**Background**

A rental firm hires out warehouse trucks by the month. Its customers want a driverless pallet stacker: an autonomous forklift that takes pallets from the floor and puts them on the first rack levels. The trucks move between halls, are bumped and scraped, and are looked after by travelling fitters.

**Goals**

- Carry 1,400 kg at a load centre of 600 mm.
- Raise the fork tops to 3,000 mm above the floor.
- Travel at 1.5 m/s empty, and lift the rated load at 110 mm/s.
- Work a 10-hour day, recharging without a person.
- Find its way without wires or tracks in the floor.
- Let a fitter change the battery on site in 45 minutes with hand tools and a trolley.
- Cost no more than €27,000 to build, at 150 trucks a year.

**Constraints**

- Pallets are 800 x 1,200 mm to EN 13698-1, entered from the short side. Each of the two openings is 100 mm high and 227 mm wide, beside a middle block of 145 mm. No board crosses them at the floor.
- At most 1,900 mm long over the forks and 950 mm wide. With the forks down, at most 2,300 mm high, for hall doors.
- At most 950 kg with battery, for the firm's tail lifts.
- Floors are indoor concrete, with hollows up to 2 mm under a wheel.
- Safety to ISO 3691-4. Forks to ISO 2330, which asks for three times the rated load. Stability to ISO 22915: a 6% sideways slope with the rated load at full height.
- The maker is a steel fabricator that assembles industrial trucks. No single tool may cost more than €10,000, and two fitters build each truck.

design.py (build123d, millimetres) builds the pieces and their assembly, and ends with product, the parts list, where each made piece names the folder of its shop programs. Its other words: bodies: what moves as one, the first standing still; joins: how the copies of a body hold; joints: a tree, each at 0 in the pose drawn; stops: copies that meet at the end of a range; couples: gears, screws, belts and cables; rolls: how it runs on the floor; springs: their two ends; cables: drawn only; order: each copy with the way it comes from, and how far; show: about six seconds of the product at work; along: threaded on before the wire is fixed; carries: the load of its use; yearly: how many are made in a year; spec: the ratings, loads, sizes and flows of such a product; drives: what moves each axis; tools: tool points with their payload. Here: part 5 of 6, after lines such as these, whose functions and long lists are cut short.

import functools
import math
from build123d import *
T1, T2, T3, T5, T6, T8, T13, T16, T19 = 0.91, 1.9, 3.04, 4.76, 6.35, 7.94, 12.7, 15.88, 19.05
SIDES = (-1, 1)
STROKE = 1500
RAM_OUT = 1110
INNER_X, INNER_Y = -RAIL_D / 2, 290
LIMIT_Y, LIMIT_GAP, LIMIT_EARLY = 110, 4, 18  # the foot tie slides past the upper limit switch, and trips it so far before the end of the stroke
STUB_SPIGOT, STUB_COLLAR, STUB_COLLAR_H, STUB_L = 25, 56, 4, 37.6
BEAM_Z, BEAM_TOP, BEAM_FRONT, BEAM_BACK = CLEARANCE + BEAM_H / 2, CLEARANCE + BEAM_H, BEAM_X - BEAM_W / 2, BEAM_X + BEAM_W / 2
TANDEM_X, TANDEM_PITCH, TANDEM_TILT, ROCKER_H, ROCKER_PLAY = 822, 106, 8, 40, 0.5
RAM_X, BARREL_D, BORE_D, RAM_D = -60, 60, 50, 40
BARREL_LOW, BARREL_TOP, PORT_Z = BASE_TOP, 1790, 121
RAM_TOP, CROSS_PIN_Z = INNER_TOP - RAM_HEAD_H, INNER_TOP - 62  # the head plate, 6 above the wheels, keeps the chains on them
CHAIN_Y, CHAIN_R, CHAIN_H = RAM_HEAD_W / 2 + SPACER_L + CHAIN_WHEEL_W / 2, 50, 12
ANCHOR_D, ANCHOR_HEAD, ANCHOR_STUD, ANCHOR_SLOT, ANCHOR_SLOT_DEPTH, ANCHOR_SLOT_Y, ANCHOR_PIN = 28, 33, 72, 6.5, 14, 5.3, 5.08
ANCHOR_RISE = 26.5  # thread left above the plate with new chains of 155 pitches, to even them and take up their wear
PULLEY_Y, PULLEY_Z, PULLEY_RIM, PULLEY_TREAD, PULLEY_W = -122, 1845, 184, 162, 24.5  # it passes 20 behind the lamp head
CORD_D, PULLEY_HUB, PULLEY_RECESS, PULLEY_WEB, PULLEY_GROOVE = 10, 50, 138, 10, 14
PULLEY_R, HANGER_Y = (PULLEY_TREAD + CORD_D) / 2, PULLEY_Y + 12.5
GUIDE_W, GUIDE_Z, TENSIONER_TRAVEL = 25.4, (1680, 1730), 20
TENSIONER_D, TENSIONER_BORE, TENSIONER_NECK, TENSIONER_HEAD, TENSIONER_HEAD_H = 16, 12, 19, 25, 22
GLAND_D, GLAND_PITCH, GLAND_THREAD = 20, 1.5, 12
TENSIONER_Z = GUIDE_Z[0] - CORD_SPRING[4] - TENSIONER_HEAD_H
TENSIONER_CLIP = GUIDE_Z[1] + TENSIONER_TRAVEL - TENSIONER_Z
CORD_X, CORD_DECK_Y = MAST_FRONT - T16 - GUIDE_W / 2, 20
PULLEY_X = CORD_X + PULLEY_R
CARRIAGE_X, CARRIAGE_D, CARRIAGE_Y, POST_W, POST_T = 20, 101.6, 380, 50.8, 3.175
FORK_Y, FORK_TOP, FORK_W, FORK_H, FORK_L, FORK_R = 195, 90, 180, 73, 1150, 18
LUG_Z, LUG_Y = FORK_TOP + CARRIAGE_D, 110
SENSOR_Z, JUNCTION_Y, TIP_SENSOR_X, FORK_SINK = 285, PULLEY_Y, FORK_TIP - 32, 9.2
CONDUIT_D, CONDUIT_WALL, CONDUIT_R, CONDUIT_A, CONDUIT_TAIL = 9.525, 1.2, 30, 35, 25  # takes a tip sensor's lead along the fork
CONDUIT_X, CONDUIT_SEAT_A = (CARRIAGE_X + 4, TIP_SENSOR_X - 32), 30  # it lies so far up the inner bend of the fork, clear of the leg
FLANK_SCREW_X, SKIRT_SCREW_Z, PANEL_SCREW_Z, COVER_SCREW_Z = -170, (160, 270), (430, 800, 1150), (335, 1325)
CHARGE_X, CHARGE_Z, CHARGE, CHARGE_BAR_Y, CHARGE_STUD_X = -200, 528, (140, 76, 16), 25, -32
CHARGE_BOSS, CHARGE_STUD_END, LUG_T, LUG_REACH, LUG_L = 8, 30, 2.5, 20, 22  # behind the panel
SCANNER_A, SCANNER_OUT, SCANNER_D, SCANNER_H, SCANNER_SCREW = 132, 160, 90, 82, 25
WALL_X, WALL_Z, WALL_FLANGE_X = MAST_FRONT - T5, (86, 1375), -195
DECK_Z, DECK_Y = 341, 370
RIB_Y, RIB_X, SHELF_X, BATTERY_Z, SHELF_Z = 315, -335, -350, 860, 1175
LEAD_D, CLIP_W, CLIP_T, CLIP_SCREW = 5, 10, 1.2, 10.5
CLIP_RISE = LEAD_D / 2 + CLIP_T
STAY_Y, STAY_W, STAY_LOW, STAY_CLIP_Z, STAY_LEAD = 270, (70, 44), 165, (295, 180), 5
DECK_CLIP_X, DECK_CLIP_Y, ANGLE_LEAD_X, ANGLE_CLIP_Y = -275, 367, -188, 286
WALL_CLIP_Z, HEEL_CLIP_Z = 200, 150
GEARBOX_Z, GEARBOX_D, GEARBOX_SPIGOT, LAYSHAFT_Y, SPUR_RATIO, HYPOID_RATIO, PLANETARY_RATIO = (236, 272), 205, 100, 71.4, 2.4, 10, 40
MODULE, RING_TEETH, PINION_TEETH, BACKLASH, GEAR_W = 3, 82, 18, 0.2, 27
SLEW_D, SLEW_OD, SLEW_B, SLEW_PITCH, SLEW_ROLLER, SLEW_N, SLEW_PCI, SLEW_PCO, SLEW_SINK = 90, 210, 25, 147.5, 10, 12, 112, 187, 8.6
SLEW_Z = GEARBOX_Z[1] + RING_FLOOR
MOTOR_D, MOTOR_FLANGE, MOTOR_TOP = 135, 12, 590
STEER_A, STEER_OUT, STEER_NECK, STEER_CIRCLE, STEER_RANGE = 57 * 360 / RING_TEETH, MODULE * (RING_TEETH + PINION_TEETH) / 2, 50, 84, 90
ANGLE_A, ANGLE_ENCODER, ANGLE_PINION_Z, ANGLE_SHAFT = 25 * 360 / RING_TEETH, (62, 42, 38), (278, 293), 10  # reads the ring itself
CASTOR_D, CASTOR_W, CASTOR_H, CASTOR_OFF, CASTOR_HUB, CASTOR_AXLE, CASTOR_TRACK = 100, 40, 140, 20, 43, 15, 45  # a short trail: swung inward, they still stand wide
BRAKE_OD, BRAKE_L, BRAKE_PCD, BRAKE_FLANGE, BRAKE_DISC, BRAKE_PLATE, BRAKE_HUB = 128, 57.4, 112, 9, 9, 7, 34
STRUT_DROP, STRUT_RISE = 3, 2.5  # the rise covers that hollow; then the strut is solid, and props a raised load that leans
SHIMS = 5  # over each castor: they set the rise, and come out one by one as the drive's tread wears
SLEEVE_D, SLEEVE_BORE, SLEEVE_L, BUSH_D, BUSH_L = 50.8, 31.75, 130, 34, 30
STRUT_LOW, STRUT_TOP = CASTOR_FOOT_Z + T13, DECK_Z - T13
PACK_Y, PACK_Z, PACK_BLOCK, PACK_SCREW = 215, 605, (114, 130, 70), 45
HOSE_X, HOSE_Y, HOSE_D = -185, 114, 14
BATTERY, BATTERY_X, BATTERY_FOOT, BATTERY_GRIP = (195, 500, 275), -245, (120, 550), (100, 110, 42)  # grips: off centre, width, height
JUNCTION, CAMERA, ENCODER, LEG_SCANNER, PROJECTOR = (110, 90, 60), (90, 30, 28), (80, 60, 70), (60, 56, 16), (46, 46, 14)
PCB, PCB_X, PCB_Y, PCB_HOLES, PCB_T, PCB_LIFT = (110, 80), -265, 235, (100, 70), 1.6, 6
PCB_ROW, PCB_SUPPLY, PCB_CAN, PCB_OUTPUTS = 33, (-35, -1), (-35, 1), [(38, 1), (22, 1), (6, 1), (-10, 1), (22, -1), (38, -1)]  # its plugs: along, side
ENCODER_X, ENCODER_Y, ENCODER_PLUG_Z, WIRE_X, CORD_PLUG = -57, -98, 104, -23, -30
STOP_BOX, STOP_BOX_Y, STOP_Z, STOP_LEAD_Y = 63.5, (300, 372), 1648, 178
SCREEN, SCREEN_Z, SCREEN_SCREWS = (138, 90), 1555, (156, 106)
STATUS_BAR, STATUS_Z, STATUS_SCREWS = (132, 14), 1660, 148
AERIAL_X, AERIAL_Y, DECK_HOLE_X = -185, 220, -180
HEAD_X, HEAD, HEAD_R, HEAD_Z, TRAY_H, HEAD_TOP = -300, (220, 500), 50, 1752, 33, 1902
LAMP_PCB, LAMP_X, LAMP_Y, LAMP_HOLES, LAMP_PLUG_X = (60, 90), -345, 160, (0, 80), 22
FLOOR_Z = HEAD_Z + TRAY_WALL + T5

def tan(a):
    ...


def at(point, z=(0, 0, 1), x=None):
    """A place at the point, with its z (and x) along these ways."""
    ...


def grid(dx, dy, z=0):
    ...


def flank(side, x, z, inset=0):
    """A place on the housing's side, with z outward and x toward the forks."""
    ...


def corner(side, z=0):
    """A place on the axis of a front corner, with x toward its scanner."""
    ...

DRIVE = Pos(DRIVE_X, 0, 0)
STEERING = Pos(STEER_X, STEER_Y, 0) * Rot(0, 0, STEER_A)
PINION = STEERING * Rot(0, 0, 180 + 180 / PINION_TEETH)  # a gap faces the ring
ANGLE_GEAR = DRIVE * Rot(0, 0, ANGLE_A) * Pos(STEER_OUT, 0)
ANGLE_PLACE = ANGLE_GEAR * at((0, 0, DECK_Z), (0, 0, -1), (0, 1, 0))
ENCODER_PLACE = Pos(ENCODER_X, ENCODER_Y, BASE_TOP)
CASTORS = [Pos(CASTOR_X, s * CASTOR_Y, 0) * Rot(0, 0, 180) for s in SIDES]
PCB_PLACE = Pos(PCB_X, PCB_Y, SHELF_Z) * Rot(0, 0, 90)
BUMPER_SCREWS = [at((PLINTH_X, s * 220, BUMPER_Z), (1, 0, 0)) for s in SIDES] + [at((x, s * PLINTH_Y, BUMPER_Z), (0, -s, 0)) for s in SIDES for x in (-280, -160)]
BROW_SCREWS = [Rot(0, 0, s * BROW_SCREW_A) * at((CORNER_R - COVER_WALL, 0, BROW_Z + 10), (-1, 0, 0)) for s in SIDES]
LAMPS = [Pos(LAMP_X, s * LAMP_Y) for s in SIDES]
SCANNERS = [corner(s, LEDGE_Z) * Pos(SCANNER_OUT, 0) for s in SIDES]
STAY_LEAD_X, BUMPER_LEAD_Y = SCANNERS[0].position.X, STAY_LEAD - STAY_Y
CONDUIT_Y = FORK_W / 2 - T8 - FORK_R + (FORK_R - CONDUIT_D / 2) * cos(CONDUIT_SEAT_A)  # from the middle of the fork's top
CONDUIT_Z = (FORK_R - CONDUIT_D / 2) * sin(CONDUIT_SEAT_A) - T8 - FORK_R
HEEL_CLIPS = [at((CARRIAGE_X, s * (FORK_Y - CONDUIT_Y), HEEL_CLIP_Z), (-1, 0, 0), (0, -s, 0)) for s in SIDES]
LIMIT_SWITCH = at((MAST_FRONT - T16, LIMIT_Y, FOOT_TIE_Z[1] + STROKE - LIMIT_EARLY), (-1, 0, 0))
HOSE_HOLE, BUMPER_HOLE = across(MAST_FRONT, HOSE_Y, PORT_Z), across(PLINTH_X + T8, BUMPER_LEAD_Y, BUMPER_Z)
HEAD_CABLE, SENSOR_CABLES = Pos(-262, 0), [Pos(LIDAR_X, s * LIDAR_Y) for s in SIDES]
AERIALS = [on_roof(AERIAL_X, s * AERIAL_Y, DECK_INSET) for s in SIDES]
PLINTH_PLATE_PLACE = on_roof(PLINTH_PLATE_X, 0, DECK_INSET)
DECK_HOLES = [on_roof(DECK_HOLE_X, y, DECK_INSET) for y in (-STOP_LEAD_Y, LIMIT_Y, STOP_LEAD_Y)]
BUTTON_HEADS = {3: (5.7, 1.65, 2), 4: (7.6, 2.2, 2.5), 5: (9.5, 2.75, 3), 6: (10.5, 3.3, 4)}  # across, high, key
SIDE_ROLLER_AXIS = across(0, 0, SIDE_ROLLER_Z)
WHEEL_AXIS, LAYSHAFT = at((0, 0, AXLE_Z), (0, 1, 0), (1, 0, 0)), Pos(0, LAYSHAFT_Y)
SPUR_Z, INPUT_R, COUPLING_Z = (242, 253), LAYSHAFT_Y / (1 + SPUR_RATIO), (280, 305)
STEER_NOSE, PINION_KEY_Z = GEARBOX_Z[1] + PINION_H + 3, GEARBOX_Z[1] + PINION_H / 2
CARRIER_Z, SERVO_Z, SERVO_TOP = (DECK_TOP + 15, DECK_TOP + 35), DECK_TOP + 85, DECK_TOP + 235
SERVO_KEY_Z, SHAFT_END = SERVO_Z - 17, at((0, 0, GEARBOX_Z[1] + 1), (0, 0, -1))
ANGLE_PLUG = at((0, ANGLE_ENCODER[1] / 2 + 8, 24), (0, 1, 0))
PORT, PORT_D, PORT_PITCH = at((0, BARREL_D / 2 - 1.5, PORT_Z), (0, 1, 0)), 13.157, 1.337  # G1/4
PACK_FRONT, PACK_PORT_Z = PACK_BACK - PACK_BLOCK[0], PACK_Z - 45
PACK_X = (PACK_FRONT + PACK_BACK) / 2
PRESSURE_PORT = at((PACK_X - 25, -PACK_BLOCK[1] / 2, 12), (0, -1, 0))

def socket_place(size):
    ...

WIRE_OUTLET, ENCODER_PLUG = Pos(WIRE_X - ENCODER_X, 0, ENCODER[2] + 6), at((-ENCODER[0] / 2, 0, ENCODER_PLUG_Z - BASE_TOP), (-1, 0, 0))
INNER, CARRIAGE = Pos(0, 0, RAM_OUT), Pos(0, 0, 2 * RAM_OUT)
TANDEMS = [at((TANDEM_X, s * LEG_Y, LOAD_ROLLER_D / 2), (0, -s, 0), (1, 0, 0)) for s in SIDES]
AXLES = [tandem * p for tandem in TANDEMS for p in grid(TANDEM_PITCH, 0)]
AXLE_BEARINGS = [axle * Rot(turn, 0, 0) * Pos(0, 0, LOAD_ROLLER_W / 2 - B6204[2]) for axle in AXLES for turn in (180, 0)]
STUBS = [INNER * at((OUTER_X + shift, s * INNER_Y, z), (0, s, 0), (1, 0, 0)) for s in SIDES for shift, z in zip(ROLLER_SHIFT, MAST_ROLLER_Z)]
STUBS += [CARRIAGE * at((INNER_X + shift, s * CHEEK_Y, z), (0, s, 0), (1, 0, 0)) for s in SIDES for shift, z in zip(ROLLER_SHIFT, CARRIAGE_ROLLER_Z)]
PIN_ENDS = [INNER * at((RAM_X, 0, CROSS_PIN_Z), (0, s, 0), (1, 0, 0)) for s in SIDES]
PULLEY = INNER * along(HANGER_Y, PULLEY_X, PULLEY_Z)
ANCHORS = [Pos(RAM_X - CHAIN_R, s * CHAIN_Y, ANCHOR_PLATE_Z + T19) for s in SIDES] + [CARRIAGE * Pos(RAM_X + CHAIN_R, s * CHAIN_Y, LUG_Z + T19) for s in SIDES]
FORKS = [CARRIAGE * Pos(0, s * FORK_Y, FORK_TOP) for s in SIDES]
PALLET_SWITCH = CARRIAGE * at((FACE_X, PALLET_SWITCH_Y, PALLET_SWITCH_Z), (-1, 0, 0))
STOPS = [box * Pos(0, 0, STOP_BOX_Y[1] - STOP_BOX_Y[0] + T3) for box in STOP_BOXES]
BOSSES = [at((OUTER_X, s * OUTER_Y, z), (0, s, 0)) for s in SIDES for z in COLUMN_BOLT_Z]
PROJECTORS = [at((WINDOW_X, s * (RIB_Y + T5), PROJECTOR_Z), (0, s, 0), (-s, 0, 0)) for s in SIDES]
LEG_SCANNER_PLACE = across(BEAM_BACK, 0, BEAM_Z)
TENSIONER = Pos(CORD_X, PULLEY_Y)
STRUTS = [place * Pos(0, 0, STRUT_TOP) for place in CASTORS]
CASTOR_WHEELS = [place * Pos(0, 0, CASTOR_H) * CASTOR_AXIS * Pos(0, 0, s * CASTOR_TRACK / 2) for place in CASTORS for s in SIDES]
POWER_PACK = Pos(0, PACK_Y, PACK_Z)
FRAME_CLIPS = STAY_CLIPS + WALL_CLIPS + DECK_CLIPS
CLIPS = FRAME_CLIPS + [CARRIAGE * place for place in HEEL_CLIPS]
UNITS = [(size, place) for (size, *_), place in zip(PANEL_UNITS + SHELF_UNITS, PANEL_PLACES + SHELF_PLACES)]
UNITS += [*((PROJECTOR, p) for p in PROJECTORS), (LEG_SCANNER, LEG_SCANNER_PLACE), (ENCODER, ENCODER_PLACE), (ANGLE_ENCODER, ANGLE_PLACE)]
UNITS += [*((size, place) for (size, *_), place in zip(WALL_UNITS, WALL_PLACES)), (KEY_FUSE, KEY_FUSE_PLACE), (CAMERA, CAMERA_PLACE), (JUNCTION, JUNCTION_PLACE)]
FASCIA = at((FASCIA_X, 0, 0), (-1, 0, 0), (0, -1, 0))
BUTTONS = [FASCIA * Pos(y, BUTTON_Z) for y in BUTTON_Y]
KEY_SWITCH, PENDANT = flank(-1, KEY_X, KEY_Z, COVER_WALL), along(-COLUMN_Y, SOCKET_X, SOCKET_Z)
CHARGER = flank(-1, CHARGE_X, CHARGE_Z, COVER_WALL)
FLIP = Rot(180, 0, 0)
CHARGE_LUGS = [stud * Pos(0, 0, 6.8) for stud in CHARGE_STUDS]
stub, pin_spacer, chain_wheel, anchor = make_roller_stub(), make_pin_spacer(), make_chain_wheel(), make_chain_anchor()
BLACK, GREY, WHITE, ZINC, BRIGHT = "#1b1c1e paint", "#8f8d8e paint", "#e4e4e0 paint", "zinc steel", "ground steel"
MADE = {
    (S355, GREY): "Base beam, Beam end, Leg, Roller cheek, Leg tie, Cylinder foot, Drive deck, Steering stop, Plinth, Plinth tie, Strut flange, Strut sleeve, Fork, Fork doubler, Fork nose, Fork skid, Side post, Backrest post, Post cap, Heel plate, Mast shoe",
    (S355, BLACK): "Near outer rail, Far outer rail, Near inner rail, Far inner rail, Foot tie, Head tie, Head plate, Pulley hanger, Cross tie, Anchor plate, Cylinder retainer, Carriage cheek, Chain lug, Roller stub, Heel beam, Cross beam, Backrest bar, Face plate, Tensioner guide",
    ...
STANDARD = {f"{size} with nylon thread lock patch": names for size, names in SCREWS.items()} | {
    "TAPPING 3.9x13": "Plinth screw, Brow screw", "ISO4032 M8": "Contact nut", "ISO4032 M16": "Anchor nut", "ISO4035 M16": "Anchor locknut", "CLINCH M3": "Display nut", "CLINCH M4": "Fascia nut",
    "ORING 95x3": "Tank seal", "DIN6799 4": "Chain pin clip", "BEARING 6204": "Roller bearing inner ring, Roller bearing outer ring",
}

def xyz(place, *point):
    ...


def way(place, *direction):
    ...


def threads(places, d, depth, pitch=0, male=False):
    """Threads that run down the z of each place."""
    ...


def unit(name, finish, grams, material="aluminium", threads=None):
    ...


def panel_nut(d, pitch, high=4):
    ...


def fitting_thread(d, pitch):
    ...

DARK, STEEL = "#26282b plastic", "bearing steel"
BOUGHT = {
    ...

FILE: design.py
    "Key switch": unit("key switch 16 mm, 24 V 3 A", DARK, 30, "zinc", fitting_thread(16, 1)), "Key switch nut": panel_nut(16, 1),
    "Bumper": unit("safety edge 50 x 22 on its aluminium rail, bent to order, two channels", "black rubber", 1500, "rubber EPDM", threads(BUMPER_SCREWS, 5, 11)),
    "Corner scanner": unit("safety laser scanner 24 V 4 W, 3 m protective field", "#121214 plastic", 670, "PC", threads([p * FLIP for p in grid(0, 2 * SCANNER_SCREW)], 5, 11)),
    "Charging block": unit("insulating base of a charging plate, two poles", "#4a0d10 plastic", 260, "PA6", threads([Pos(-15, 0) * p * FLIP for p in grid(0, 60)], 5, 12)), "Charging contact": unit("charging contact bar 100 A with M8 terminal stud", "copper", 115, "copper", threads([Pos(CHARGE_STUD_X, 0, -12)], 8, CHARGE[2] + CHARGE_STUD_END - 15, male=True)),
    "Charging lug": unit("cable lug 25 mm2, M8, bent 90 degrees, tinned", "tin", 16, "copper"), "Contact washer": unit("conical spring washer DIN 6796 M8, 8.4 x 18 x 2, drawn flat", ZINC, 3, "spring steel"),
}
PIECES = {name: {"folder": name.lower().replace(" ", "_"), "material": material, "finish": finish} for (material, finish), names in MADE.items() for name in names.split(", ")}
PIECES |= {name: {"bought": size} for size, names in STANDARD.items() for name in names.split(", ")} | BOUGHT
PIECES["Chain anchor"]["threads"] = threads([Pos(0, 0, -5)], 16, ANCHOR_STUD - 5, male=True)
PIECES["Anchor split pin"]["set"] = True
PIECES["Cord tensioner"]["threads"] = threads([FLIP], GLAND_D, GLAND_THREAD, GLAND_PITCH)
PIECES |= {name: {**PIECES[name], "flexible": True} for name in ("Tandem circlip", "Pin circlip", "Stub circlip", "Tensioner circlip", "Chain pin clip", "Lead clip")}


def run(name, first, last=0):
    """Copies 1 to n, or first to last."""
    return [f"{name}-{n}" for n in (range(first, last + 1) if last else range(1, first + 1))]


def one(names):
    return [f"{name}-1" for name in names.split(", ")]


def bearing(name, n):
    return [f"{name} inner ring-{n}", f"{name} outer ring-{n}"]


def pairs(how, firsts, seconds):
    """Each of the firsts takes its share of the seconds."""
    return [[firsts[k * len(firsts) // len(seconds)], second, how] for k, second in enumerate(seconds)]


def all_to(how, firsts, seconds):
    return [[first, second, how] for first in firsts for second in seconds]


OUTER_RAILS, INNER_RAILS = one("Near outer rail, Far outer rail"), one("Near inner rail, Far inner rail")
BODIES = {
    "frame": one("Base beam"),
    "steering": one("Gearbox case, Steering ring, Slewing bearing outer ring") + run("Bearing screw", SLEW_N),
    "drive wheel": one("Gearbox output, Wheel rim, Drive tyre") + run("Wheel nut", 5),
    "layshaft": one("Gearbox layshaft"),
    "rotor": one("Gearbox input, Traction motor rotor, Brake disc") + run("Rotor key", 2),
    "pinion": one("Steering gearbox output, Pinion key, Steering pinion, Pinion washer, Pinion screw"),
    "encoder pinion": one("Steering encoder pinion"),
    "steering rotor": one("Steering gearbox input, Steering motor rotor, Steering motor key"),
    "inner mast": INNER_RAILS + one("Foot tie, Head tie, Head plate, Pulley hanger, Pulley screw, Ram head, Cross pin, Cylinder ram") + ["Cylinder set screw-2"]
    + [c for name in ("Roller stub", "Guide roller inner ring", "Stub circlip", "Side roller holder", "Side roller screw", "Jam screw", "Pin spacer", "Chain wheel bearing inner ring", "Mast cap washer", "Mast cap screw") for c in run(name, 4)]
    + [c for name in ("Ram head screw", "Pin circlip", "Mast cap") for c in run(name, 2)],
    "carriage": one("Heel beam, Cross beam, Backrest bar, Chain lug, Wire screw, Face plate, Pallet camera, Junction box, Pallet switch, Switch grommet") + run("Unit screw", 2 * len(UNITS) - 3, 2 * len(UNITS))
    + [c for name in ("Fork", "Fork nose", "Fork skid", "Fork conduit", "Side post", "Backrest post", "Carriage cheek", "Fork-tip sensor") for c in run(name, 2)]
    + [c for name in ("Post cap", "Heel plate", "Fork doubler", "Tip sensor screw") for c in run(name, 4)]
    + [c for name in ("Roller stub", "Guide roller inner ring", "Stub circlip", "Side roller holder", "Side roller screw", "Jam screw") for c in run(name, 5, 8)]
    + [c for name in ("Chain anchor", "Anchor nut", "Anchor locknut", "Anchor split pin", "Chain pin", "Chain pin clip") for c in run(name, 3, 4)]
    + [c for name in ("Lead clip", "Lead clip screw") for c in run(name, len(CLIPS) - 1, len(CLIPS))],
    "cable pulley": one("Cable pulley"),
    "cord tensioner": one("Cord tensioner, Tensioner circlip") + ["Cord gland-2"],
    **{f"load roller {n}": [f"Roller core-{n}", f"Roller tyre-{n}", *run("Roller bearing outer ring", 2 * n - 1, 2 * n)] for n in range(1, 5)},
    **{f"tandem {n}": [c for name, count in (("Tandem rocker", 2), ("Roller axle", 2), ("Axle spacer", 4), ("Roller bearing inner ring", 4)) for c in run(name, count * (n - 1) + 1, count * n)] for n in (1, 2)},
    **{f"guide roller {n}": [f"Guide roller outer ring-{n}"] for n in range(1, 9)},
    **{f"side roller {n}": [f"Side roller-{n}"] for n in range(1, 9)},
    **{f"chain wheel {n}": [f"Chain wheel-{n}", *run("Chain wheel bearing outer ring", 2 * n - 1, 2 * n)] for n in (1, 2)},
    **{f"strut {n}": [f"{name}-{n}" for name in ("Castor stem", "Castor foot", "Castor plate", "Strut washer", "Stem screw")]
       + run("Castor screw", 4 * n - 3, 4 * n) + run("Castor shim", SHIMS * (n - 1) + 1, SHIMS * n) for n in (1, 2)},
    **{f"castor {n}": [f"Castor fork-{n}"] for n in (1, 2)},
    **{f"castor wheel {n}": [f"Castor wheel-{n}"] for n in range(1, 5)},
    **{f"stop button {n}": [f"Emergency stop button head-{n}"] for n in (1, 2)},
}
JOINS = [  # the beads of the welds are left out
    *all_to("weld", one("Base beam"), run("Leg", 2) + one("Cylinder foot")), *pairs("weld", run("Leg", 2), run("Beam end", 2)),
    *pairs("weld", run("Beam end", 2), OUTER_RAILS), *pairs("weld", run("Beam end", 2), run("Mast shoe", 2)), *pairs("weld", OUTER_RAILS, run("Mast shoe", 2)),
    *pairs("weld", run("Mast shoe", 2), run("Plinth tie", 4)), *all_to("weld", one("Plinth"), run("Plinth tie", 4) + one("Ledge")), ["Bulkhead-1", "Ledge-1", "weld"],
    *pairs("weld", run("Leg", 2), run("Roller cheek", 4)), *pairs("weld", [f"Leg tie-{n}" for n in (1, 3, 2, 4)], run("Roller cheek", 4) * 2), *pairs("weld", OUTER_RAILS, run("Column boss", len(BOSSES))),
    *all_to("weld", one("Bulkhead"), OUTER_RAILS + run("Leg", 2) + run("Rib", 2) + one("Drive deck, Battery shelf, Control shelf, Pump pad, Tower bracket")),
    *all_to("weld", one("Drive deck"), run("Steering stop", 2) + run("Lead stay", 2)), *pairs("weld", run("Strut flange", 2), run("Strut sleeve", 2)), *pairs("weld", run("Castor stem", 2), run("Castor foot", 2)),
    *all_to("weld", run("Rib", 2), one("Drive deck, Battery shelf, Control shelf")),
    *all_to("weld", one("Cross tie"), one("Anchor plate, Tensioner guide") + run("Stop box", 2)), *pairs("weld", run("Stop box", 2), run("Stop box face", 2)),
    *all_to("weld", INNER_RAILS, one("Foot tie, Head tie, Head plate")), *all_to("weld", one("Head plate"), one("Head tie, Pulley hanger")),
    *pairs("weld", INNER_RAILS + run("Carriage cheek", 2), run("Roller stub", 8)),
    *all_to("weld", one("Heel beam, Cross beam"), run("Side post", 2) + run("Carriage cheek", 2) + one("Face plate")),
    *all_to("weld", one("Heel beam"), run("Fork", 2) + run("Heel plate", 4) + one("Chain lug")), *all_to("weld", one("Face plate"), run("Fork", 2) + run("Heel plate", 4)),
    *pairs("weld", run("Fork", 2), run("Heel plate", 4)), *pairs("weld", run("Fork", 2), run("Fork doubler", 4)), *pairs("weld", run("Fork", 2), run("Fork conduit", 2)),
    *pairs("weld", run("Fork", 2), run("Fork nose", 2)), *pairs("weld", run("Fork", 2), run("Fork skid", 2)), *pairs("weld", run("Fork nose", 2), run("Fork skid", 2)),
    *pairs("weld", run("Side post", 2), run("Post cap", 2)), *pairs("weld", run("Backrest post", 2) * 2, run("Post cap", 4)), *all_to("weld", one("Backrest bar"), run("Backrest post", 2)),
    *all_to("weld", one("Tower post"), one("Tower foot, Tower collar, Tower top")), ["Tower top-1", "Tower collar-1", "weld"], ["Head band-1", "Head lid-1", "weld"],
    *pairs("weld", one("Near column, Far column"), run("Column cap", 2)),
    *pairs("glue", run("Roller core", 4), run("Roller tyre", 4)), ["Wheel rim-1", "Drive tyre-1", "glue"],  # the tread maker casts and cures them on the primed steel
    *pairs("press", run("Roller core", 4), run("Roller bearing outer ring", 8)),
    *pairs("press", run("Chain wheel", 2), run("Chain wheel bearing outer ring", 4)), *pairs("press", run("Strut sleeve", 2), run("Strut bush", 4)),
    *all_to("press", one("Fascia"), run("Display nut", 6) + run("Fascia nut", 4)),
    *pairs("press", run("Stop box", 2), run("Stop box plug", 2)),  # the plug grips by thin ribs, which are left out
    ["Pump and valve block-1", "Oil tank-1", "snap"], ["Tank band-1", "Oil tank-1", "clamp"],
    ["Top deck-1", "Deck trim-1", "glue"],  # by acrylic foam tape, which is drawn with no thickness
    *all_to("glue", one("Front cover"), one("Near window pane, Far window pane")), *all_to("glue", one("Head band"), run("Lamp lens", 2)),
]


def hinge(name, on, moves, place, **more):
    return {"name": name, "type": "hinge", "on": on, "moves": moves, "at": xyz(place), "axis": way(place), **more}


def slide(name, on, moves, place, travel, **more):
    return {**hinge(name, on, moves, place, **more), "type": "slide", "range": travel}


LIFT = [-RAM_OUT, STROKE - RAM_OUT]
JOINTS = [
    hinge("steer", "frame", "steering", DRIVE * Pos(0, 0, SLEW_Z), range=[-STEER_RANGE, STEER_RANGE]),
    hinge("steering pinion", "frame", "pinion", STEERING * Pos(0, 0, PINION_KEY_Z)),
    hinge("steering rotor", "frame", "steering rotor", STEERING * Pos(0, 0, SERVO_KEY_Z)),
    hinge("steering encoder", "frame", "encoder pinion", ANGLE_GEAR * Pos(0, 0, ANGLE_PINION_Z[1])),
    hinge("traction", "steering", "drive wheel", DRIVE * WHEEL_AXIS),
    hinge("layshaft", "steering", "layshaft", DRIVE * LAYSHAFT * Pos(0, 0, SPUR_Z[0])),
    hinge("traction rotor", "steering", "rotor", DRIVE * Pos(0, 0, SPUR_Z[0])),
    slide("lift", "frame", "inner mast", Pos(RAM_X, 0, BARREL_TOP), LIFT),
    slide("carriage", "inner mast", "carriage", CARRIAGE * Pos(INNER_X, 0, LUG_Z), LIFT),
    hinge("cable pulley", "inner mast", "cable pulley", PULLEY),
    slide("cord tensioner", "frame", "cord tensioner", TENSIONER * Pos(0, 0, GUIDE_Z[0]), [-TENSIONER_TRAVEL, TENSIONER_TRAVEL], holds_by="load"),
    *[hinge(f"chain wheel {n}", "inner mast", f"chain wheel {n}", PIN_ENDS[1] * Pos(0, 0, s * CHAIN_Y)) for n, s in enumerate(SIDES, 1)],
    *[hinge(f"guide roller {n}", "inner mast" if n <= 4 else "carriage", f"guide roller {n}", place * Pos(0, 0, STUB_COLLAR_H)) for n, place in enumerate(STUBS, 1)],
    *[hinge(f"side roller {n}", "inner mast" if n <= 4 else "carriage", f"side roller {n}", place * SIDE_ROLLER_AXIS) for n, place in enumerate(STUBS, 1)],  # they roll when a load is off centre
    *[hinge(f"tandem {n}", "frame", f"tandem {n}", place, range=[-TANDEM_TILT, TANDEM_TILT]) for n, place in enumerate(TANDEMS, 1)],  # an uneven floor rocks them
    *[hinge(f"load roller {n}", f"tandem {(n + 1) // 2}", f"load roller {n}", place) for n, place in enumerate(AXLES, 1)],
    *[slide(f"strut {n}", "frame", f"strut {n}", place * Pos(0, 0, -SLEEVE_L / 2), [-STRUT_DROP, STRUT_RISE], holds_by="load") for n, place in enumerate(STRUTS, 1)],
    *[hinge(f"castor {n}", f"strut {n}", f"castor {n}", place * Pos(0, 0, CASTOR_H)) for n, place in enumerate(CASTORS, 1)],
    *[hinge(f"castor wheel {n}", f"castor {(n + 1) // 2}", f"castor wheel {n}", place) for n, place in enumerate(CASTOR_WHEELS, 1)],
    *[slide(f"stop button {n}", "frame", f"stop button {n}", place * FLIP, [0, 5]) for n, place in enumerate(STOPS, 1)],
]
COUPLES = [
    {"follows": "steering pinion", "drive": "steer", "ratio": -RING_TEETH / PINION_TEETH, "between": one("Steering pinion, Steering ring")},
    {"follows": "steering encoder", "drive": "steer", "ratio": -RING_TEETH / PINION_TEETH, "between": one("Steering encoder pinion, Steering ring")},
    {"follows": "steering rotor", "drive": "steering pinion", "ratio": PLANETARY_RATIO, "between": one("Steering gearbox input, Steering gearbox output"), "unit": True},
    {"follows": "layshaft", "drive": "traction", "ratio": HYPOID_RATIO, "between": one("Gearbox layshaft, Gearbox output"), "unit": True},
    {"follows": "traction rotor", "drive": "layshaft", "ratio": -SPUR_RATIO, "between": one("Gearbox input, Gearbox layshaft"), "unit": True},
    {"follows": "carriage", "drive": "lift", "ratio": 1, "cable": True},
    *[{"follows": f"guide roller {n}", "drive": "lift" if n <= 4 else "carriage", "between": [f"Guide roller outer ring-{n}", (OUTER_RAILS + INNER_RAILS)[(n - 1) // 2]], "friction": True} for n in range(1, 9)],
]
STOPS_AT_ENDS = [
    *[{"joint": "lift", "at": end, "between": one("Cylinder ram, Cylinder barrel")} for end in LIFT],
    {"joint": "carriage", "at": LIFT[0], "between": one("Carriage cheek, Leg")},
    *[{"joint": f"tandem {n}", "at": s * TANDEM_TILT, "between": [f"Tandem rocker-{2 * n}", f"Leg tie-{2 * n}"]} for n in (1, 2) for s in SIDES],
    *[{"joint": f"strut {n}", "at": end, "between": [f"{name}-{n}", f"Strut sleeve-{n}"]} for n in (1, 2) for end, name in ((-STRUT_DROP, "Strut washer"), (STRUT_RISE, "Castor stem"))],
    *[{"joint": "cord tensioner", "at": s * TENSIONER_TRAVEL, "between": one(f"{name}, Tensioner guide")} for s, name in zip(SIDES, ("Tensioner circlip", "Cord tensioner"))],
]
SPRINGS = [
    *[{"copy": f"Castor spring-{n}", "from": [f"strut {n}", xyz(place, 0, 0, STRUT_LOW)], "to": ["frame", xyz(place, 0, 0, STRUT_TOP)]} for n, place in enumerate(CASTORS, 1)],
    {"copy": "Cord spring-1", "from": ["cord tensioner", xyz(TENSIONER, 0, 0, TENSIONER_Z + TENSIONER_HEAD_H)], "to": ["frame", xyz(TENSIONER, 0, 0, GUIDE_Z[0])]},
]

# Order of assembly
ABOVE, BELOW, FRONT, BEHIND, NEAR, FAR = [0, 0, 1], [0, 0, -1], [-1, 0, 0], [1, 0, 0], [0, -1, 0], [0, 1, 0]


def put(copies, source=None, travel=60):
    copies = [copies] if isinstance(copies, str) else copies
    return {"put": copies, **({"from": source, "travel": travel} if source else {})}


def lead_in(copies, *moves):
    return {"put": [copies] if isinstance(copies, str) else copies, "path": [list(move) for move in moves]}


def group(name, *steps):
    return {"group": name, "steps": list(steps)}


def by_sides(name, count, travel=60, first=1):
    """The first half of the copies comes from the near side, the rest from the far side."""
    half = first + count // 2
    return [put(run(name, first, half - 1), NEAR, travel), put(run(name, half, first + count - 1), FAR, travel)]


def along_axes(name, places, travel=40, first=1):
    """Copies that each come down the z of their place; those that come the same way share a step."""
    steps = {}
    for n, place in enumerate(places, first):
        steps.setdefault(tuple(way(place)), []).append(f"{name}-{n}")
    return [put(copies, list(source), travel) for source, copies in steps.items()]


def guide_rollers(first):
    steps = [put(bearing("Guide roller", n), way(STUBS[n - 1])) for n in range(first, first + 4)]
    inserts = [put([f"Side roller holder-{n}", f"Side roller-{n}"], way(STUBS[n - 1]), 40) for n in range(first, first + 4)]
    screws = [step for name in ("Side roller screw", "Jam screw") for step in along_axes(name, [place * FLIP for place in STUBS[first - 1:first + 3]], 40, first)]
    return [*steps, *by_sides("Stub circlip", 4, 30, first), *inserts, *screws]


def load_roller(n):
    ends = [(2 * n - 1 + k, way(AXLE_BEARINGS[2 * n - 2 + k])) for k in (0, 1)]
    return group(f"load roller {n}", put(f"Roller core-{n}"), put(f"Roller tyre-{n}", FAR, 90), *[put(bearing("Roller bearing", k), source, 30) for k, source in ends],
                 put(f"Roller axle-{n}", FAR, 110), *[put(f"Axle spacer-{k}", source, 30) for k, source in ends])


def tandem(n):
    inward, out = way(TANDEMS[n - 1]), way(TANDEMS[n - 1] * FLIP)
    return [
        load_roller(2 * n - 1), load_roller(2 * n),
        group(f"tandem {n}", put(f"Tandem rocker-{2 * n - 1}"), put(f"@load roller {2 * n - 1}", inward, 30), put(f"@load roller {2 * n}", inward, 30), put(f"Tandem rocker-{2 * n}", inward, 30)),
        put(f"@tandem {n}", BELOW, 100), put(f"Tandem pin-{n}", out, 150), put(f"Tandem circlip-{n}", inward, 20)]


def strut(n):
    return [
        group(f"stem {n}", put(f"Castor foot-{n}"), put(f"Castor stem-{n}", ABOVE)),
        group(f"strut {n}", put(f"Strut flange-{n}"), put(f"Strut sleeve-{n}", BELOW), put(f"Strut bush-{2 * n - 1}", BELOW), put(f"Strut bush-{2 * n}", ABOVE), put(f"Castor spring-{n}", BELOW, 170),
              put(f"@stem {n}", BELOW, 190), put(f"Strut washer-{n}", ABOVE), put(f"Stem screw-{n}", ABOVE)),
        put(f"@strut {n}", BELOW, 400)]


def chain_wheel(n):
    out, inward = way(PIN_ENDS[n - 1]), way(PIN_ENDS[n - 1] * FLIP)
    return [
        group(f"chain wheel {n}", put(f"Chain wheel-{n}"), put(bearing("Chain wheel bearing", 2 * n - 1), inward, 30), put(f"Pin spacer-{2 * n}", out, 40), put(bearing("Chain wheel bearing", 2 * n), out, 30)),
        put(f"Pin spacer-{2 * n - 1}", out), put(f"@chain wheel {n}", out), put(f"Pin circlip-{n}", out, 20)]


def stop_button(n):
    out, inward = way(STOPS[n - 1]), way(STOPS[n - 1] * FLIP)
    return [put(f"Stop box face-{n}", out), put([f"Emergency stop button {part}-{n}" for part in ("body", "head")], out),
            put(f"Emergency stop button nut-{n}", inward, 120), put(f"Emergency stop button contacts-{n}", inward, 120), put(f"Stop box plug-{n}", inward)]


def unit_screws(first, last, source):
    return put(run("Unit screw", 2 * first - 1, 2 * last), source, 30)


def anchors(first):
    both = lambda name: run(name, first, first + 1)
    return [*[step for n in (first, first + 1) for step in (group(f"anchor {n}", put(f"Chain anchor-{n}"), put(f"Anchor locknut-{n}", BELOW, 80), put(f"Chain pin-{n}", NEAR, 40), put(f"Chain pin clip-{n}", ABOVE, 15)), put(f"@anchor {n}", ABOVE, 70))],
            put(both("Anchor nut"), BELOW, 45), put(both("Anchor split pin"), NEAR, 30)]


def clips(places, first=1):
    return [step for name in ("Lead clip", "Lead clip screw") for step in along_axes(name, places, 20, first)]


DECK_UP, SIDE_WAYS = way(PLINTH_PLATE_PLACE), [way(flank(s, 0, 0)) for s in SIDES]
ORDER = [
    # Frame weldment
    put("Base beam-1"), *by_sides("Leg", 2), *by_sides("Beam end", 2), put(run("Roller cheek", 4), BEHIND), put(run("Leg tie", 4), ABOVE), put(OUTER_RAILS, ABOVE), put("Cylinder foot-1", ABOVE),
    *by_sides("Mast shoe", 2), *by_sides("Plinth tie", 4), *by_sides("Column boss", len(BOSSES)), put("Bulkhead-1", FRONT, 100), put("Drive deck-1", FRONT, 100), put(run("Steering stop", 2) + run("Lead stay", 2), FRONT, 400),
    put("Ledge-1", FRONT, 400), put("Plinth-1", BELOW, 120),
    put(one("Pump pad, Tower bracket, Battery shelf, Control shelf"), FRONT, 350), put(run("Rib", 2), FRONT, 350),
    put(run("Plate grommet", 3), ABOVE, 30), put(one("Hose grommet, Plinth grommet") + run("Lead grommet", 2), BEHIND, 20), put("Beam grommet-1", FRONT, 20), *clips(FRAME_CLIPS),
    put("Bumper-1", FRONT, 500), *along_axes("Bumper screw", BUMPER_SCREWS), put("Height encoder-1", ABOVE, 100), unit_screws(14, 14, ABOVE),
    # Running gear
    *tandem(1), *tandem(2), put(run("Tandem set screw", 4), ABOVE, 30),
    *strut(1), *strut(2), put(run("Strut screw", 8), ABOVE, 40),
    *[put(run("Castor shim", 2 * SHIMS)[k::SHIMS], BELOW, 200) for k in range(SHIMS)],
    *[put([f"Castor plate-{n}", f"Castor fork-{n}", *run("Castor wheel", 2 * n - 1, 2 * n)], BELOW, 200) for n in (1, 2)],
    *[step for n in (1, 5) for step in (lead_in(run("Castor screw", n, n + 1), (0, 0, -26), (52, 0, 0), (0, 0, -170)), put(run("Castor screw", n + 2, n + 3), BELOW, 200))],
    group("panel", put("Electrical panel-1"), put(one("Pump controller, Traction controller, Steering driver, Main contactor, Fuse holder"), FRONT), unit_screws(1, 5, FRONT)),
    put("@panel", FRONT, 300), put(run("Electrical panel screw", 4), FRONT, 300),
    group("traction motor", put(one("Traction motor stator, Traction motor rotor")), put(run("Rotor key", 2), FAR, 100)),
    group("wheel", put("Wheel rim-1"), put("Drive tyre-1", NEAR, 90)),
    group("drive", put(one("Gearbox case, Gearbox input, Gearbox layshaft, Gearbox output")), put("Steering ring-1", ABOVE), put(bearing("Slewing bearing", 1), ABOVE), put(run("Bearing screw", SLEW_N), ABOVE),
          put("Drive seat-1", ABOVE), put(run("Bearing screw", SLEW_N + 1, 2 * SLEW_N), ABOVE), put("@wheel", NEAR, 160), put(run("Wheel nut", 5), NEAR),
          put("@traction motor", ABOVE, 120), put(run("Motor screw", 4), ABOVE, 260), put(one("Brake body, Brake armature, Brake disc"), ABOVE), put(run("Brake screw", 3), ABOVE, 80)),
    lead_in("@drive", (0, 0, -60), (6, 0, 0), (0, 0, -110), (-4, 0, 0), (0, 0, -530)), put(run("Seat screw", 6), ABOVE, 400),
    group("steering motor", put(one("Steering motor stator, Steering motor rotor")), put("Steering motor key-1", way(STEERING, 1, 0, 0))),
    group("steering gear", put(one("Steering gearbox case, Steering gearbox input, Steering gearbox output")), put("Pinion key-1", way(PINION, 1, 0, 0)),
          put("@steering motor", ABOVE), put(run("Steering motor screw", 4), ABOVE, 180)),
    lead_in("@steering gear", (0, 0, 100), (-200, 0, 0)), put(run("Steering gearbox screw", 4), ABOVE, 330), put("Steering pinion-1", BELOW), put("Pinion washer-1", BELOW), put("Pinion screw-1", BELOW),
    put(one("Steering encoder case, Steering encoder pinion"), BELOW, 100), unit_screws(15, 15, BELOW), put(one("Pump fuse, Pump contactor, Drive monitor, Key fuse"), FRONT, 300), unit_screws(16, 19, FRONT),
    # Mast
    put(one("Cylinder barrel, Cylinder ram"), ABOVE), put("Cylinder set screw-1", BEHIND), put("Hose-burst valve-1", FAR), put("Cylinder breather-1", FAR),
    group("carriage", put(one("Heel beam, Cross beam")), *by_sides("Side post", 2), put(run("Carriage cheek", 2), FRONT, 150), put("Chain lug-1", FRONT, 150), put("Face plate-1", BEHIND),
          put(run("Post cap", 2), ABOVE), put(run("Backrest post", 2), ABOVE), put(run("Post cap", 3, 4), ABOVE), put("Backrest bar-1", BEHIND, 100),
          put(run("Fork", 2), BELOW, 100), put(run("Heel plate", 4) + run("Fork doubler", 4), BELOW, 100), put(run("Fork nose", 2), BEHIND), put(run("Fork skid", 2), BELOW),
          *[lead_in(f"Fork conduit-{n}", (0, 15 * s, 0), (0, 0, -80)) for n, s in enumerate(SIDES, 1)],
          *by_sides("Roller stub", 4, first=5), *guide_rollers(5),
          put(run("Fork-tip sensor", 2), BELOW), put(run("Tip sensor screw", 4), ABOVE, 30), put(one("Pallet camera, Junction box, Pallet switch"), FRONT, 250), put("Switch grommet-1", FRONT, 20),
          put("Wire screw-1", BELOW, 30), unit_screws(len(UNITS) - 1, len(UNITS), FRONT), *clips(HEEL_CLIPS, len(CLIPS) - 1), *anchors(3)),
    group("ram head", put("Ram head-1"), put("Cross pin-1", FAR, 160), *chain_wheel(1), *chain_wheel(2)),
    group("inner mast", put(INNER_RAILS), put(one("Foot tie, Head tie"), FRONT), put("Head plate-1", ABOVE), put("Pulley hanger-1", BEHIND, 150), *by_sides("Roller stub", 4), *guide_rollers(1),
          put("Cable pulley-1", BEHIND, 250), put("Pulley screw-1", NEAR, 80), put("@ram head", BEHIND, 150), put(run("Ram head screw", 2), ABOVE),
          put(run("Mast cap", 2), ABOVE), put(run("Mast cap washer", 4), ABOVE, 30), put(run("Mast cap screw", 4), ABOVE, 30), put("@carriage", BELOW, 2000)),
    put("@inner mast", ABOVE, 1900), put("Cylinder set screw-2", BEHIND),
    group("cross tie", put("Cross tie-1"), put("Anchor plate-1", BEHIND), put(run("Stop box", 2) + one("Tensioner guide"), FRONT), *stop_button(1), *stop_button(2), *anchors(1),
          put("Upper limit switch-1", FRONT), put("Cord spring-1", BELOW, 100), put("Cord tensioner-1", BELOW, 180), put("Tensioner circlip-1", ABOVE, 20), put("Cord gland-2", BELOW, 30)),
    put("@cross tie", FRONT, 200), put(run("Tie screw", 4), FRONT), put("Cylinder retainer-1", BEHIND, 80), put(run("Retainer screw", 2), ABOVE, 30),
    # Hydraulics and electrics
    group("tank", put("Oil tank-1"), put("Tank band-1", ABOVE)),
    group("power pack", put("Pump and valve block-1"), put("Pump motor-1", ABOVE), put(run("Pump motor screw", 4), ABOVE, 300), put("Tank seal-1", BELOW, 200), put("@tank", BELOW, 200)),
    put("@power pack", FRONT, 350), put(run("Power pack screw", 2), FRONT, 250),
    put("Battery-1", FRONT, 300), put(run("Battery screw", 4), ABOVE, 30),
    put(one("Navigation computer, Safety controller, DC converter, Network router, Sounder"), FRONT, 300), unit_screws(6, 10, ABOVE),
    put(run("Board spacer", 4), ABOVE, 20), put("Output board-1", ABOVE, 30), put(run("Board screw", 4), ABOVE, 20),
    *by_sides("Line projector", 2, 100), unit_screws(11, 11, NEAR), unit_screws(12, 12, FAR), put("Leg scanner-1", BEHIND), unit_screws(13, 13, BEHIND),
    # Deck, tower and lamp head
    group("deck", put("Top deck-1"), put("Deck trim-1", ABOVE), put("Tower plinth-1", DECK_UP), put(run("Plinth screw", 2), way(PLINTH_PLATE_PLACE * FLIP), 30),
          put(run("Aerial", 2) + run("Deck grommet", len(DECK_HOLES)) + one("Cord gland"), way(AERIALS[0])), put(run("Aerial nut", 2) + one("Cord gland nut"), way(AERIALS[0] * FLIP), 30)),
    put("@deck", ABOVE, 140), put(run("Top deck screw", 2), FRONT, 30),
    group("fascia", put("Fascia-1"), put(run("Display nut", 6), BEHIND, 20), put(run("Fascia nut", 2), FAR, 20), put(run("Fascia nut", 3, 4), NEAR, 20),
          put(one("Display case, Display face, Status bar") + run("Push button", 3), FRONT), put(run("Display screw", 6), FRONT, 20), put(run("Push button nut", 3), BEHIND)),
    group("tower", put("Tower post-1"), put(one("Tower foot, Tower collar"), FRONT), put("Tower top-1", ABOVE), put("@fascia", FRONT, 200), *by_sides("Fascia screw", 4, 20)),
    put("@tower", ABOVE, 800), put(run("Tower screw", 4), FRONT, 250),
    group("lamp head", put("Head tray-1"), put("Head floor-1", ABOVE), put(one("Navigation lidar, Obstacle camera"), BELOW), put(run("Head sensor screw", 4), ABOVE, 20),
          put(run("Head pillar", 2), ABOVE), put(run("Tray washer", 2), BELOW, 20), put(run("Pillar screw", 2), BELOW, 20), put(run("Board spacer", 5, 8), ABOVE), put(run("Lamp board", 2), ABOVE), put(run("Board screw", 5, 8), ABOVE)),
    put("@lamp head", ABOVE, 300), put(run("Head screw", 4) + one("Head grommet"), ABOVE),
    group("hood", put("Head band-1"), put("Head lid-1", ABOVE), put(run("Lamp lens", 2), BELOW, 120)), put("@hood", ABOVE, 150), put(run("Pillar screw", 3, 4), ABOVE, 20),
    # Covers
    group("near column", put("Near column-1"), put("Column cap-1", ABOVE), put("Pendant socket-1", NEAR), put("Pendant socket nut-1", FAR)), group("far column", put("Far column-1"), put("Column cap-2", ABOVE)),
    put("@near column", NEAR, 100), put("@far column", FAR, 100), *by_sides("Column washer", len(BOSSES), 20), *by_sides("Column screw", len(BOSSES), 30),
    put(run("Corner scanner", 2), ABOVE, 100), put(run("Scanner screw", 4), BELOW),
    group("skirt", put("Skirt-1"), *along_axes("Scanner brow", [corner(s) * Rot(0, 90, 0) for s in SIDES], 100), *along_axes("Brow screw", [corner(s) * p for s in SIDES for p in BROW_SCREWS])),
    lead_in("@skirt", (0, 0, 90), (-500, 0, 0)), *along_axes("Skirt screw", [flank(s, 0, 0) for s in SIDES for _ in SKIRT_SCREW_Z]),
    group("near panel", put("Near side panel-1"), put(one("Charging block, Key switch"), SIDE_WAYS[0]), put(run("Charging contact", 2), SIDE_WAYS[0]),
          put(run("Charging block screw", 2) + run("Contact nut", 2) + one("Key switch nut"), way(CHARGER * FLIP)),
          *[put(copies, way(CHARGER * FLIP)) for copies in (run("Charging lug", 2), run("Contact washer", 2), run("Contact nut", 3, 4))]),
    put("@near panel", SIDE_WAYS[0], 100), put("Far side panel-1", SIDE_WAYS[1], 100), *along_axes("Side panel screw", [flank(s, 0, 0) for s in SIDES for _ in PANEL_SCREW_Z]),
    group("cover", put("Front cover-1"), put(one("Near window pane, Far window pane"), BEHIND, 300)),
    put("@cover", FRONT, 400), *[step for name in ("Cover washer", "Cover screw") for step in along_axes(name, [flank(s, 0, 0) for s in SIDES for _ in COVER_SCREW_Z])],
]


# Chains, hose and cables


def X(x=None):
    return (0, x)


def Y(y=None):
    return (1, y)


def Z(z=None):
    return (2, z)


def cable(d, finish, *path):
    """A cable through corners, bent to 3.2 diameters. X(), Y() and Z() go on along one axis, without a number as far as the last corner.
    A body's name carries the corners after it, and a number is their radius."""
    body, r, corners, through = "frame", 3.2 * d, [], []
    for item in path:
        if isinstance(item, str):
            body = item
        elif isinstance(item, (int, float)):
            r = item or 3.2 * d
        elif len(item) == 2:
            axis, to = item
            corners.append((body, r, Vector(*[(path[-1][k] if to is None else to) if k == axis else v for k, v in enumerate(corners[-1][2])])))
        elif not corners or (Vector(item) - corners[-1][2]).length > 0.1:
            corners.append((body, r, Vector(item)))
    ways = [(b[2] - a[2]).normalized() for a, b in zip(corners, corners[1:])]
    for (body, r, point), before, after in zip(corners, [ways[0], *ways], [*ways, ways[-1]]):
        back = r * tan(before.get_angle(after) / 2)
        for spot, heading in ((point - before * back, before), (point + after * back, after)):
            if not through or (spot - Vector(through[-1][1])).length > 0.5:
                through.append([body, [round(v, 2) for v in spot], [round(v, 4) for v in heading]])
    return {"d": d, "finish": finish, "through": through}


def lead(kind, start, end, *moves, on="frame"):
    """A cable from one terminal to another. It leaves and meets each along its z; a slanted one has a short straight."""
    first, last = ([xyz(p)] if max(map(abs, way(p))) == 1 else [xyz(p), xyz(p, 0, 0, 10)] for p in (start, end))
    moves = [(move[0], last[-1][move[0]]) if move in (X(), Y(), Z()) else move for move in moves]
    return cable(*kind, on, *first, *moves, *last[::-1])


def over_wheel(x, y, z, r):
    return ["inner mast", r, (x - r, y, RAM_OUT + z + r), X(x + r), "carriage", 0]


def sockets(place, size):
    """The sockets of a boxed unit: so far along its row, on one side of it."""
    return lambda along=0, side=0: place * socket_place(size) * Pos(along, 5 * side)


PLUS, MINUS, PHASES = (10, "red rubber"), (10, "black rubber"), (14, "orange rubber")  # 25 mm2; 25 mm2; 3 x 10 mm2
CONTROL_PLUS, CONTROL_MINUS = (4, "red rubber"), (4, "black rubber")  # 1.5 mm2
SUPPLY, SIGNAL, CORD = (7, "black rubber"), (LEAD_D, "grey rubber"), (CORD_D, "black rubber")  # 6 mm2; cores of 0.5 mm2, screened; flexing, 24 V with CAN and Ethernet
pump_drive, traction_drive, steering_drive, contactor, fuses, computer, safety, converter, router, sounder = (sockets(place, size) for size, place in UNITS[:10])
pump_fuse, pump_contactor, monitor, key_fuse, camera, junction = (sockets(place, size) for size, place in UNITS[-6:])


def battery(x, z):
    return at((BATTERY_X + x, -BATTERY[1] / 2 - 14, BATTERY_Z + 160 + z), NEAR)

def outputs(along, side):
    return PCB_PLACE * Pos(along, PCB_ROW * side, PCB_LIFT + PCB_T)


def each_side(place):
    return [place(s) for s in SIDES]


def to_scanner(s):
    """Round the deck's edge, through the clip under it, round the strut's flange, and down the stay."""
    return [Z(315), (DECK_CLIP_X + 22, s * DECK_CLIP_Y, DECK_Z - CLIP_RISE), X(DECK_CLIP_X - 11), (-315, s * 351, 332), (STAY_LEAD_X, s * 316, 325), Y(s * (STAY_Y + STAY_LEAD)), Z()]


def down_wall(y):
    """From the deck's hole through a clip on the bulkhead."""
    return [Z(325), (WALL_X - CLIP_RISE, y, 300), Z(WALL_CLIP_Z - 30)]


def to_fork_tip(s):
    """Through the clip on the heel beam and the fork's conduit."""
    y, z, last = s * (FORK_Y - CONDUIT_Y), FORK_TOP + CONDUIT_Z, CONDUIT_X[1] - CONDUIT_TAIL - CONDUIT_R * tan(CONDUIT_A / 2)
    clip = [xyz(CARRIAGE, CARRIAGE_X - CLIP_RISE, y, HEEL_CLIP_Z + up) for up in (20, -22)]
    return [X(38), Y(), xyz(CARRIAGE, 10, s * 160, 215), *clip, xyz(CARRIAGE, 8, y, z), CONDUIT_R, X(last - CONDUIT_Y / tan(CONDUIT_A)), xyz(CARRIAGE, last, s * FORK_Y, z)]


PUMP_STUDS = each_side(lambda s: at((PACK_X + 18 * s, PACK_Y - 72, PACK_Z + PACK_BLOCK[2] / 2 + 160), NEAR))
CHARGE_LEADS = [place * Pos(-LUG_REACH, 0, LUG_L) for place in CHARGE_LUGS]
STOP_LEADS = [place * Pos(0, 0, -47) * FLIP for place in STOPS]
SCANNER_LEADS = [Pos(place.position) * at((0, -s * SCANNER_D / 2, 28), (0, -s, 0)) for s, place in zip(SIDES, SCANNERS)]
AERIAL_LEADS, BUTTON_LEADS = [place * Pos(0, 0, -18) * FLIP for place in AERIALS], [place * Pos(0, 0, -35) * FLIP for place in BUTTONS]
LAMP_LEADS, HEAD_LEADS = [lamp * Pos(LAMP_PLUG_X, 0, FLOOR_Z + PCB_LIFT + PCB_T) for lamp in LAMPS], [Pos(0, 0, HEAD_Z) * place for place in SENSOR_CABLES]
LINE_LEADS = [place * at((0, PROJECTOR[1] / 2, 8), FAR) for place in PROJECTORS]
KEY_LEAD = KEY_SWITCH * Pos(0, 0, -30) * FLIP
MOTOR_LEADS = [DRIVE * at((x, -MOTOR_D / 2 - 16, z), NEAR) for x, z in ((12, 560), (12, 538), (-14, 538))]
STEERING_LEADS = [STEERING * Pos(x, 0, SERVO_TOP) for x in (12, -12)]
BRAKE_LEAD, VALVE_LEADS = DRIVE * Pos(0, -45, MOTOR_TOP + BRAKE_L), [at((PACK_FRONT - out, PACK_Y - 19, PACK_Z), NEAR) for out in (35, 45)]
BUMPER_LEAD, LEG_SCANNER_LEAD, PENDANT_LEAD = BUMPER_HOLE * Pos(0, 0, -T8 - 3), LEG_SCANNER_PLACE * FLIP, PENDANT * Pos(0, 0, -20) * FLIP
LIMIT_LEAD, DISPLAY_LEAD = LIMIT_SWITCH * Pos(0, 0, 26), FASCIA * Pos(0, SCREEN_Z, -32) * FLIP
PALLET_LEAD, TIP_LEADS = PALLET_SWITCH * Pos(0, 0, 26), [place * at((TIP_SENSOR_X - 12, 0, CONDUIT_Z), FRONT) for place in FORKS]
STATUS_LEAD, PRESSURE_LEAD = FASCIA * Pos(-50, STATUS_Z, -12) * FLIP, POWER_PACK * PRESSURE_PORT * Pos(0, 0, 45)
ANGLE_LEAD, HEIGHT_LEAD = ANGLE_PLACE * ANGLE_PLUG, ENCODER_PLACE * ENCODER_PLUG
EYES = [xyz(place, 0, 0, ANCHOR_RISE + ANCHOR_HEAD) for place in ANCHORS]

# Rails. Battery: 24 V, 180 Ah; the key switch opens its own disconnect contactor. It charges at 100 A through the side contacts, which are fused in it and dead until it has answered the charger.
#   Pump, own feed and return, 175 A fuse, pump contactor: pump controller (130 A).
#   Travel, own feed and return, 150 A slow fuse, main contactor: traction controller (80 A, 190 A peak); behind a 40 A fuse the steering driver (21 A, 60 A peak);
#   behind a 3 A fuse the lowering valve (1.2 A), whose return the pump controller switches.
#   Control, 10 A fuse, through the converter, 24 V 6 A: computer, safety controller, drive monitor, brake, router, output board (1 A).
#   Keyed 24 V, 5 A fuse beside the battery: to the pump controller, and on with the CAN lead to the other two drives. It feeds their logic and charges their capacitors before a contactor closes.
#   The key switch's loop and the battery's own CAN leads carry only signals of its management board.
# Traction motor and its encoder: traction controller. Steering motor and its encoder: steering driver. Pump motor and lowering valve: pump controller.
# Line projectors, sounder, lamp boards, status bar: output board. Battery, drives, output board and junction box share one CAN bus.
# Stop buttons, bumper, corner scanners, leg scanner, upper limit switch, pendant: safety controller. Traction, steering and height encoders, pressure sensor: its drive monitor.
#   A stop has two channels (ISO 3691-4): the monitor takes away each drive's torque or enable and feeds the brake itself, and both contactors drop, watched by their mirror contacts.
#   Either channel closes the lowering valve, and the check valve holds the load. For a scanner the traction controller brakes first, and the contactors stay in.
#   The upper limit drops only the pump contactor: lowering and travel stay live.
#   The monitor holds travel to 0.3 m/s with the forks first or over 500 high, switches the scanners' fields with speed and steering, and stops the pump under more than the load allowed at that fork height: about 980 kg at the top, and never over 1,400.
#   It stops the lowering when the forks stand still or the pressure falls to that of the bare inner mast: the chains are then slack.
# Lidar, obstacle camera, display, push buttons: computer. Pallet camera, pallet switch, fork-tip sensors: junction box, by the cord over the pulley.
# The other lugs, the plugs, the hose ends and the ties that bundle the leads every 150 mm are left out
CABLES = [
    # Pressure hose DN6, 400 bar, bending to 45; the encoder's wire; two leaf chains LH0846, 44 kN each, drawn as round cables
    *[cable(CHAIN_H, "blackened steel", EYES[k], *over_wheel(RAM_X, s * CHAIN_Y, CROSS_PIN_Z, CHAIN_R), EYES[k + 2]) for k, s in enumerate(SIDES)],
    cable(HOSE_D, "black rubber", xyz(Pos(RAM_X, 0) * PORT, 0, 0, 34), Y(HOSE_Y), X(HOSE_X), Z(PACK_PORT_Z)),
    cable(1, "stainless steel", xyz(ENCODER_PLACE * WIRE_OUTLET), "carriage", Z(2 * RAM_OUT + LUG_Z - BUTTON_HEADS[5][1])),
    # Carriage
    cable(*CORD, xyz(computer(-37)), Z(1345), Y(-200), X(CORD_X), Y(CORD_DECK_Y), Z(1480), "cord tensioner", Y(PULLEY_Y), Z(TENSIONER_Z + TENSIONER_CLIP),
          *over_wheel(PULLEY_X, PULLEY_Y, PULLEY_Z, PULLEY_R), Z(), xyz(junction(CORD_PLUG))),
    lead(SIGNAL, junction(0, 1), camera(), X(38), Y(), on="carriage"),
    lead(SIGNAL, junction(33, 1), PALLET_LEAD, X(38), Y(), X(-5), Z(), on="carriage"),
    *[lead(SIGNAL, junction(-15, s), tip, *to_fork_tip(s), on="carriage") for s, tip in zip(SIDES, TIP_LEADS)],
    # Battery, fuse, contactor, drives
    lead(PLUS, battery(30, 15), fuses(25), Y(-330), X(-285), Z(), Y()),
    lead(PLUS, fuses(12), contactor(-12), X(-255), Z(370), Y(), Z()),
    lead(PLUS, contactor(12), traction_drive(45), X(-270), Y(-360), Z(), Y()),
    lead(MINUS, battery(10, 15), traction_drive(19), Y(-300), Z(1100), Y(-365), Z(750), Y(), Z()),
    lead(PLUS, battery(30, -15), pump_fuse(25), Y(-330), Z(765), Y(-264), Z(), X(-280), Y()),
    lead(PLUS, pump_fuse(-12), pump_contactor(-12), X(-250), Z()),
    lead(PLUS, pump_contactor(12), pump_drive(-45), X(-250), Y()),
    lead(MINUS, battery(10, -15), pump_drive(45), Y(-330), Z(), Y()),
    lead(SUPPLY, contactor(0, -1), fuses(-1), X(-245), Z(380), Y(), Z()),
    lead(SUPPLY, fuses(-12), steering_drive(25), X(-240), Z(), Y()),
    lead(SUPPLY, traction_drive(6), steering_drive(12), X(-230), Z(580), Y(-150), Z(), Y()),
    # Charging
    lead(PLUS, CHARGE_LEADS[0], battery(-10, 15), Y(-300), X(-356), Z(970), X(), Z()),
    lead(MINUS, CHARGE_LEADS[1], battery(-30, 15), Y(-230), Z(620), X(-360), Z(), Y(-300), X()),
    # Motors, valve, encoders
    lead(PHASES, traction_drive(-44), MOTOR_LEADS[0], X(-356), Z(730), X(), Z()),
    lead(PLUS, pump_drive(32), PUMP_STUDS[0], X(-320), Z(700), Y(105), X(), Z()),
    lead(MINUS, pump_drive(-32), PUMP_STUDS[1], X(-265), Y(55), Z(700), X(), Z()),
    lead(CONTROL_PLUS, fuses(-24, -1), VALVE_LEADS[0], X(-207), Z(400), Y(-85), X(-175), Y(92), X(), Z()),
    lead(CONTROL_MINUS, pump_drive(5, -1), VALVE_LEADS[1], X(), Y(105), Z()),
    lead(SIGNAL, traction_drive(-27, -1), MOTOR_LEADS[1], X(), Z()),
    lead(SUPPLY, steering_drive(0), STEERING_LEADS[0], X(-210), Z(630), Y(-240), X(), Y()),
    lead(SIGNAL, steering_drive(-12, 1), STEERING_LEADS[1], X(-220), Z(608), X(), Y()),
    # Control supply
    lead(CONTROL_PLUS, fuses(-24, 1), converter(-10, 1), X(-280), Y(-150), Z(630), X(-390), Z(1190), X(-230), Y(), Z(1229), X()),
    lead(CONTROL_MINUS, pump_drive(7, 1), converter(0, 1), X(-215), Z(810), Y(-160), X(-380), Z(1190), X(-215), Y(), Z(1229), X()),
    lead(CONTROL_PLUS, battery(41, 0), key_fuse(-10), Y(), Z()),
    lead(CONTROL_PLUS, key_fuse(10), pump_drive(-22, 1), X(-190), Y(-330), Z(797), Y(-292), X(-230), Y(), Z()),
    lead(SIGNAL, KEY_LEAD, battery(-40, 0), Y(-290), X(-355), Z(), X()),
    lead(SIGNAL, converter(-30, -1), safety(30, -1), Z(1268), Y(), X()),
    lead(SIGNAL, converter(-20, 1), computer(-55, -1), Z(1260), Y(-200), X(), Y()),
    lead(SIGNAL, converter(-20, -1), outputs(*PCB_SUPPLY), Z(1340), Y(-50), Z(1210), X(), Y()),
    lead(SIGNAL, converter(28, 1), router(-28, 1), Z(1233), Y()),
    # CAN and Ethernet
    lead(SIGNAL, computer(-55, 1), safety(30, 1), Z(1268), X(-330), Y(-90), X(), Y()),
    lead(SIGNAL, computer(38, 1), router(5, 1), Z(1270), Y(), Z(1230), X()),
    lead(SIGNAL, computer(55, 1), outputs(*PCB_CAN), Z(1246), X(-262), Y(), X()),
    lead(SIGNAL, computer(-47, 1), battery(-30, -15), Z(1246), X(-356), Z(1050), Y(-300), Z(), X()),
    lead(SIGNAL, battery(-10, -15), pump_drive(-5, 1), Y(-290), Z(910), Y(-330), Z(803), Y(), Z()),
    lead(SIGNAL, pump_drive(-15, -1), traction_drive(-15, 1), X(-230), Z()),
    lead(SIGNAL, traction_drive(-8, -1), steering_drive(-25, 1), X(-240), Y(-220), Z(590), Y(), X(-204), Z()),
    # Stop circuit
    lead(SIGNAL, safety(-30, 1), contactor(0, 1), Z(1268), X(-356), Y(-310), Z(480), Y(), X(-270), Z()),
    lead(SIGNAL, safety(-30, -1), SCANNER_LEADS[0], Z(1270), X(-205), Z(1220), Y(-375), *to_scanner(-1)),
    lead(SIGNAL, safety(20, 1), SCANNER_LEADS[1], Z(1270), X(-220), Z(1220), Y(375), *to_scanner(1)),
    lead(SIGNAL, safety(-20, 1), BUMPER_LEAD, Z(1268), X(-368), Z(430), (STAY_LEAD_X, BUMPER_LEAD_Y, 380), Z()),
    lead(SIGNAL, safety(-10, 1), LEG_SCANNER_LEAD, Z(1268), X(-370), Z(370), X(HOSE_X), Y(-HOSE_Y), *down_wall(-HOSE_Y), (BEAM_FRONT - 12, -HOSE_Y, BEAM_Z), Y()),
    lead(SIGNAL, safety(-20, -1), PENDANT_LEAD, Z(1268), X(-220), Z(1230), Y(-360), X(-165), Z(), X()),
    lead(SIGNAL, safety(0, -1), STOP_LEADS[0], Z(1360), X(-150), Y(-STOP_LEAD_Y), X(), Z()),
    lead(SIGNAL, safety(10, -1), STOP_LEADS[1], Z(1370), X(-150), Y(STOP_LEAD_Y), X(), Z()),
    lead(SIGNAL, safety(20, -1), LIMIT_LEAD, Z(1268), Y(210), X(DECK_HOLE_X), Y(), Z(1480), (-196, LIMIT_Y, 1560), Z()),
    # Drive monitor
    lead(SIGNAL, safety(0, 1), monitor(10, 1), Z(1270), X(-370), Y(-280), Z(), X(-310), Y()),
    lead(SIGNAL, monitor(-30, 1), pump_contactor(0, -1), X(-205), Y(85), X(-240), Z(), Y()),
    lead(SIGNAL, monitor(30, -1), traction_drive(-27, 1), X(-220), Y(), Z()),
    lead(SIGNAL, monitor(30, 1), pump_drive(19, -1), X(-220), Y(), Z()),
    lead(SIGNAL, monitor(20, -1), steering_drive(-25, -1), X(-205), Z(655), Y(-35), Z(), Y()),
    lead(SIGNAL, monitor(10, -1), BRAKE_LEAD, X(), Y()),
    lead(SIGNAL, monitor(0, -1), MOTOR_LEADS[2], X(), Y(-100), Z()),
    lead(SIGNAL, monitor(-30, -1), PRESSURE_LEAD, X(), Y(85), Z()),
